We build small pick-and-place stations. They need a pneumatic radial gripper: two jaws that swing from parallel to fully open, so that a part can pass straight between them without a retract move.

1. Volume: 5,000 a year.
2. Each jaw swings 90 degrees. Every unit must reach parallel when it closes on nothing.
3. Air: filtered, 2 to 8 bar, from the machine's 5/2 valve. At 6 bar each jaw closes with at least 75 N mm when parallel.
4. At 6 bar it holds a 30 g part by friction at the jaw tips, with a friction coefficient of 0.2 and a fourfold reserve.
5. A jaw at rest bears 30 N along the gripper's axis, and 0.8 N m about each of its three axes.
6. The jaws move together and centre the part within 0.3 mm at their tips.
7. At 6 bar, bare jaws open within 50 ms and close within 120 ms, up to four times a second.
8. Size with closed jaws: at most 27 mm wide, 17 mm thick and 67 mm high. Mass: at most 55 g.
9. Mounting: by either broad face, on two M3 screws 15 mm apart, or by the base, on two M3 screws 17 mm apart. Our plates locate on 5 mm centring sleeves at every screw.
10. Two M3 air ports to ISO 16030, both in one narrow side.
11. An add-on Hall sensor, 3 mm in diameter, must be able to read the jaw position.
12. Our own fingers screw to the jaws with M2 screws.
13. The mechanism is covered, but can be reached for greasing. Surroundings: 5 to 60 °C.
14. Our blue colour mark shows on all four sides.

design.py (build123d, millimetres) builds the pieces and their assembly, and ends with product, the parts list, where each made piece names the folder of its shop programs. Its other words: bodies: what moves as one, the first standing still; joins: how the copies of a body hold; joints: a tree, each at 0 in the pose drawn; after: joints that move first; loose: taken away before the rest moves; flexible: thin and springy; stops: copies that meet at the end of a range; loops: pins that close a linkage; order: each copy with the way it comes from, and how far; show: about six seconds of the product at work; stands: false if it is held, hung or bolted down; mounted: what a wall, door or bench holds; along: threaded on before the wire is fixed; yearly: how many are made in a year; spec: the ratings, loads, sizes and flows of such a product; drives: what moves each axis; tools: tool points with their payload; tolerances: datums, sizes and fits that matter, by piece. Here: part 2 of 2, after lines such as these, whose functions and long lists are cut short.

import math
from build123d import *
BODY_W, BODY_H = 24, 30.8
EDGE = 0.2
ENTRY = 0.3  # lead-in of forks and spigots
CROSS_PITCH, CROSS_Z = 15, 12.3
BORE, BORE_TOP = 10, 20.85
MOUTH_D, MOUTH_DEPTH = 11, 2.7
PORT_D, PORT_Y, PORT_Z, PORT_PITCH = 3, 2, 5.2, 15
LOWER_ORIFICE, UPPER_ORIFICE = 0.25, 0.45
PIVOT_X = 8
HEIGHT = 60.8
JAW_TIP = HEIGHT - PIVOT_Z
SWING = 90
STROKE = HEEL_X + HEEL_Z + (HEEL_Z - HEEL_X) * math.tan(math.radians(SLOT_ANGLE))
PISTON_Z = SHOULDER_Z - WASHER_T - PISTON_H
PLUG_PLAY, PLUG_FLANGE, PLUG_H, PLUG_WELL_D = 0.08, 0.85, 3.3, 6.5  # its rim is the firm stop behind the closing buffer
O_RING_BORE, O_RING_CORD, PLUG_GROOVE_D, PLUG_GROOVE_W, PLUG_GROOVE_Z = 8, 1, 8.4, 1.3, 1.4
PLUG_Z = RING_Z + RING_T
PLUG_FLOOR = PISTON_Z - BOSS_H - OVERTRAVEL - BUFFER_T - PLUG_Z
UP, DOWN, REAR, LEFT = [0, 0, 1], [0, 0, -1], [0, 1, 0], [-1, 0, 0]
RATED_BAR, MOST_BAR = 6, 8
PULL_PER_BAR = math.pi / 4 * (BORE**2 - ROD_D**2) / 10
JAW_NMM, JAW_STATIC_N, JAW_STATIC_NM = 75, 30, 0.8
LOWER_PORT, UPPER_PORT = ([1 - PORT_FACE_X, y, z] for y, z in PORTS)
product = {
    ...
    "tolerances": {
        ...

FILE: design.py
        "End plug": {"general": "ISO 2768-fH", "datums": [[0, 0, 0], [(BORE - PLUG_PLAY) / 2, 0, PLUG_FLANGE + EDGE]], "features": [
            *[{"at": [(BORE - PLUG_PLAY) / 2, 0, z], "size": "h8"} for z in (PLUG_FLANGE + EDGE, PLUG_H - ENTRY - EDGE)],
            {"at": [(MOUTH_D - PLUG_PLAY) / 2, 0, PLUG_FLANGE / 2], "size": "h9"},
            {"at": [PLUG_GROOVE_D / 2, 0, PLUG_GROOVE_Z + PLUG_GROOVE_W / 2], "size": "h9"},
            {"at": [MOUTH_D / 2 - ENTRY, 0, PLUG_FLANGE], "place": 0.03},
            {"at": [BORE / 2 - 1, 0, PLUG_H], "place": 0.03},
            {"at": [0, 0, PLUG_FLOOR], "place": 0.03}]},
    },
    "stands": False,
    "mounted": ["Housing-1"],
    "spec": {
        "grams": 44, "size": [BODY_W, None, HEIGHT], "celsius": [5, 60],
        "mates": [["Housing-1", f"M{PORT_D}"], ["Housing-1", f"holes {CROSS_PITCH}"]],
        "work": [{"drive": "piston", "by": "fluid", "out": "right jaw", "travel": SWING, "newtons": JAW_NMM, "rated": round(RATED_BAR * PULL_PER_BAR)}],
        "loads": [
            {"on": "Jaw-1", "newtons": JAW_STATIC_N, "way": DOWN, "at": [PIVOT_X, 0, HEIGHT]},
            {"on": "Jaw-2", "newtons": round(1000 * JAW_STATIC_NM / JAW_TIP), "way": REAR, "at": [-PIVOT_X, 0, HEIGHT]},
            {"joint": "right jaw", "newton_metres": JAW_STATIC_NM},
            {"in": "Housing-1", "bar": MOST_BAR},
        ],
        "flows": [
            {"of": "air", "bar": MOST_BAR, "in": LOWER_PORT, "out": [BORE / 2 - 1, 0, (PLUG_Z + PLUG_H + PISTON_Z) / 2], "bore": LOWER_ORIFICE},
            {"of": "air", "bar": MOST_BAR, "in": UPPER_PORT, "out": [BORE / 2 - 1, 0, BORE_TOP - STROKE / 2], "bore": UPPER_ORIFICE},
        ],
    },
}
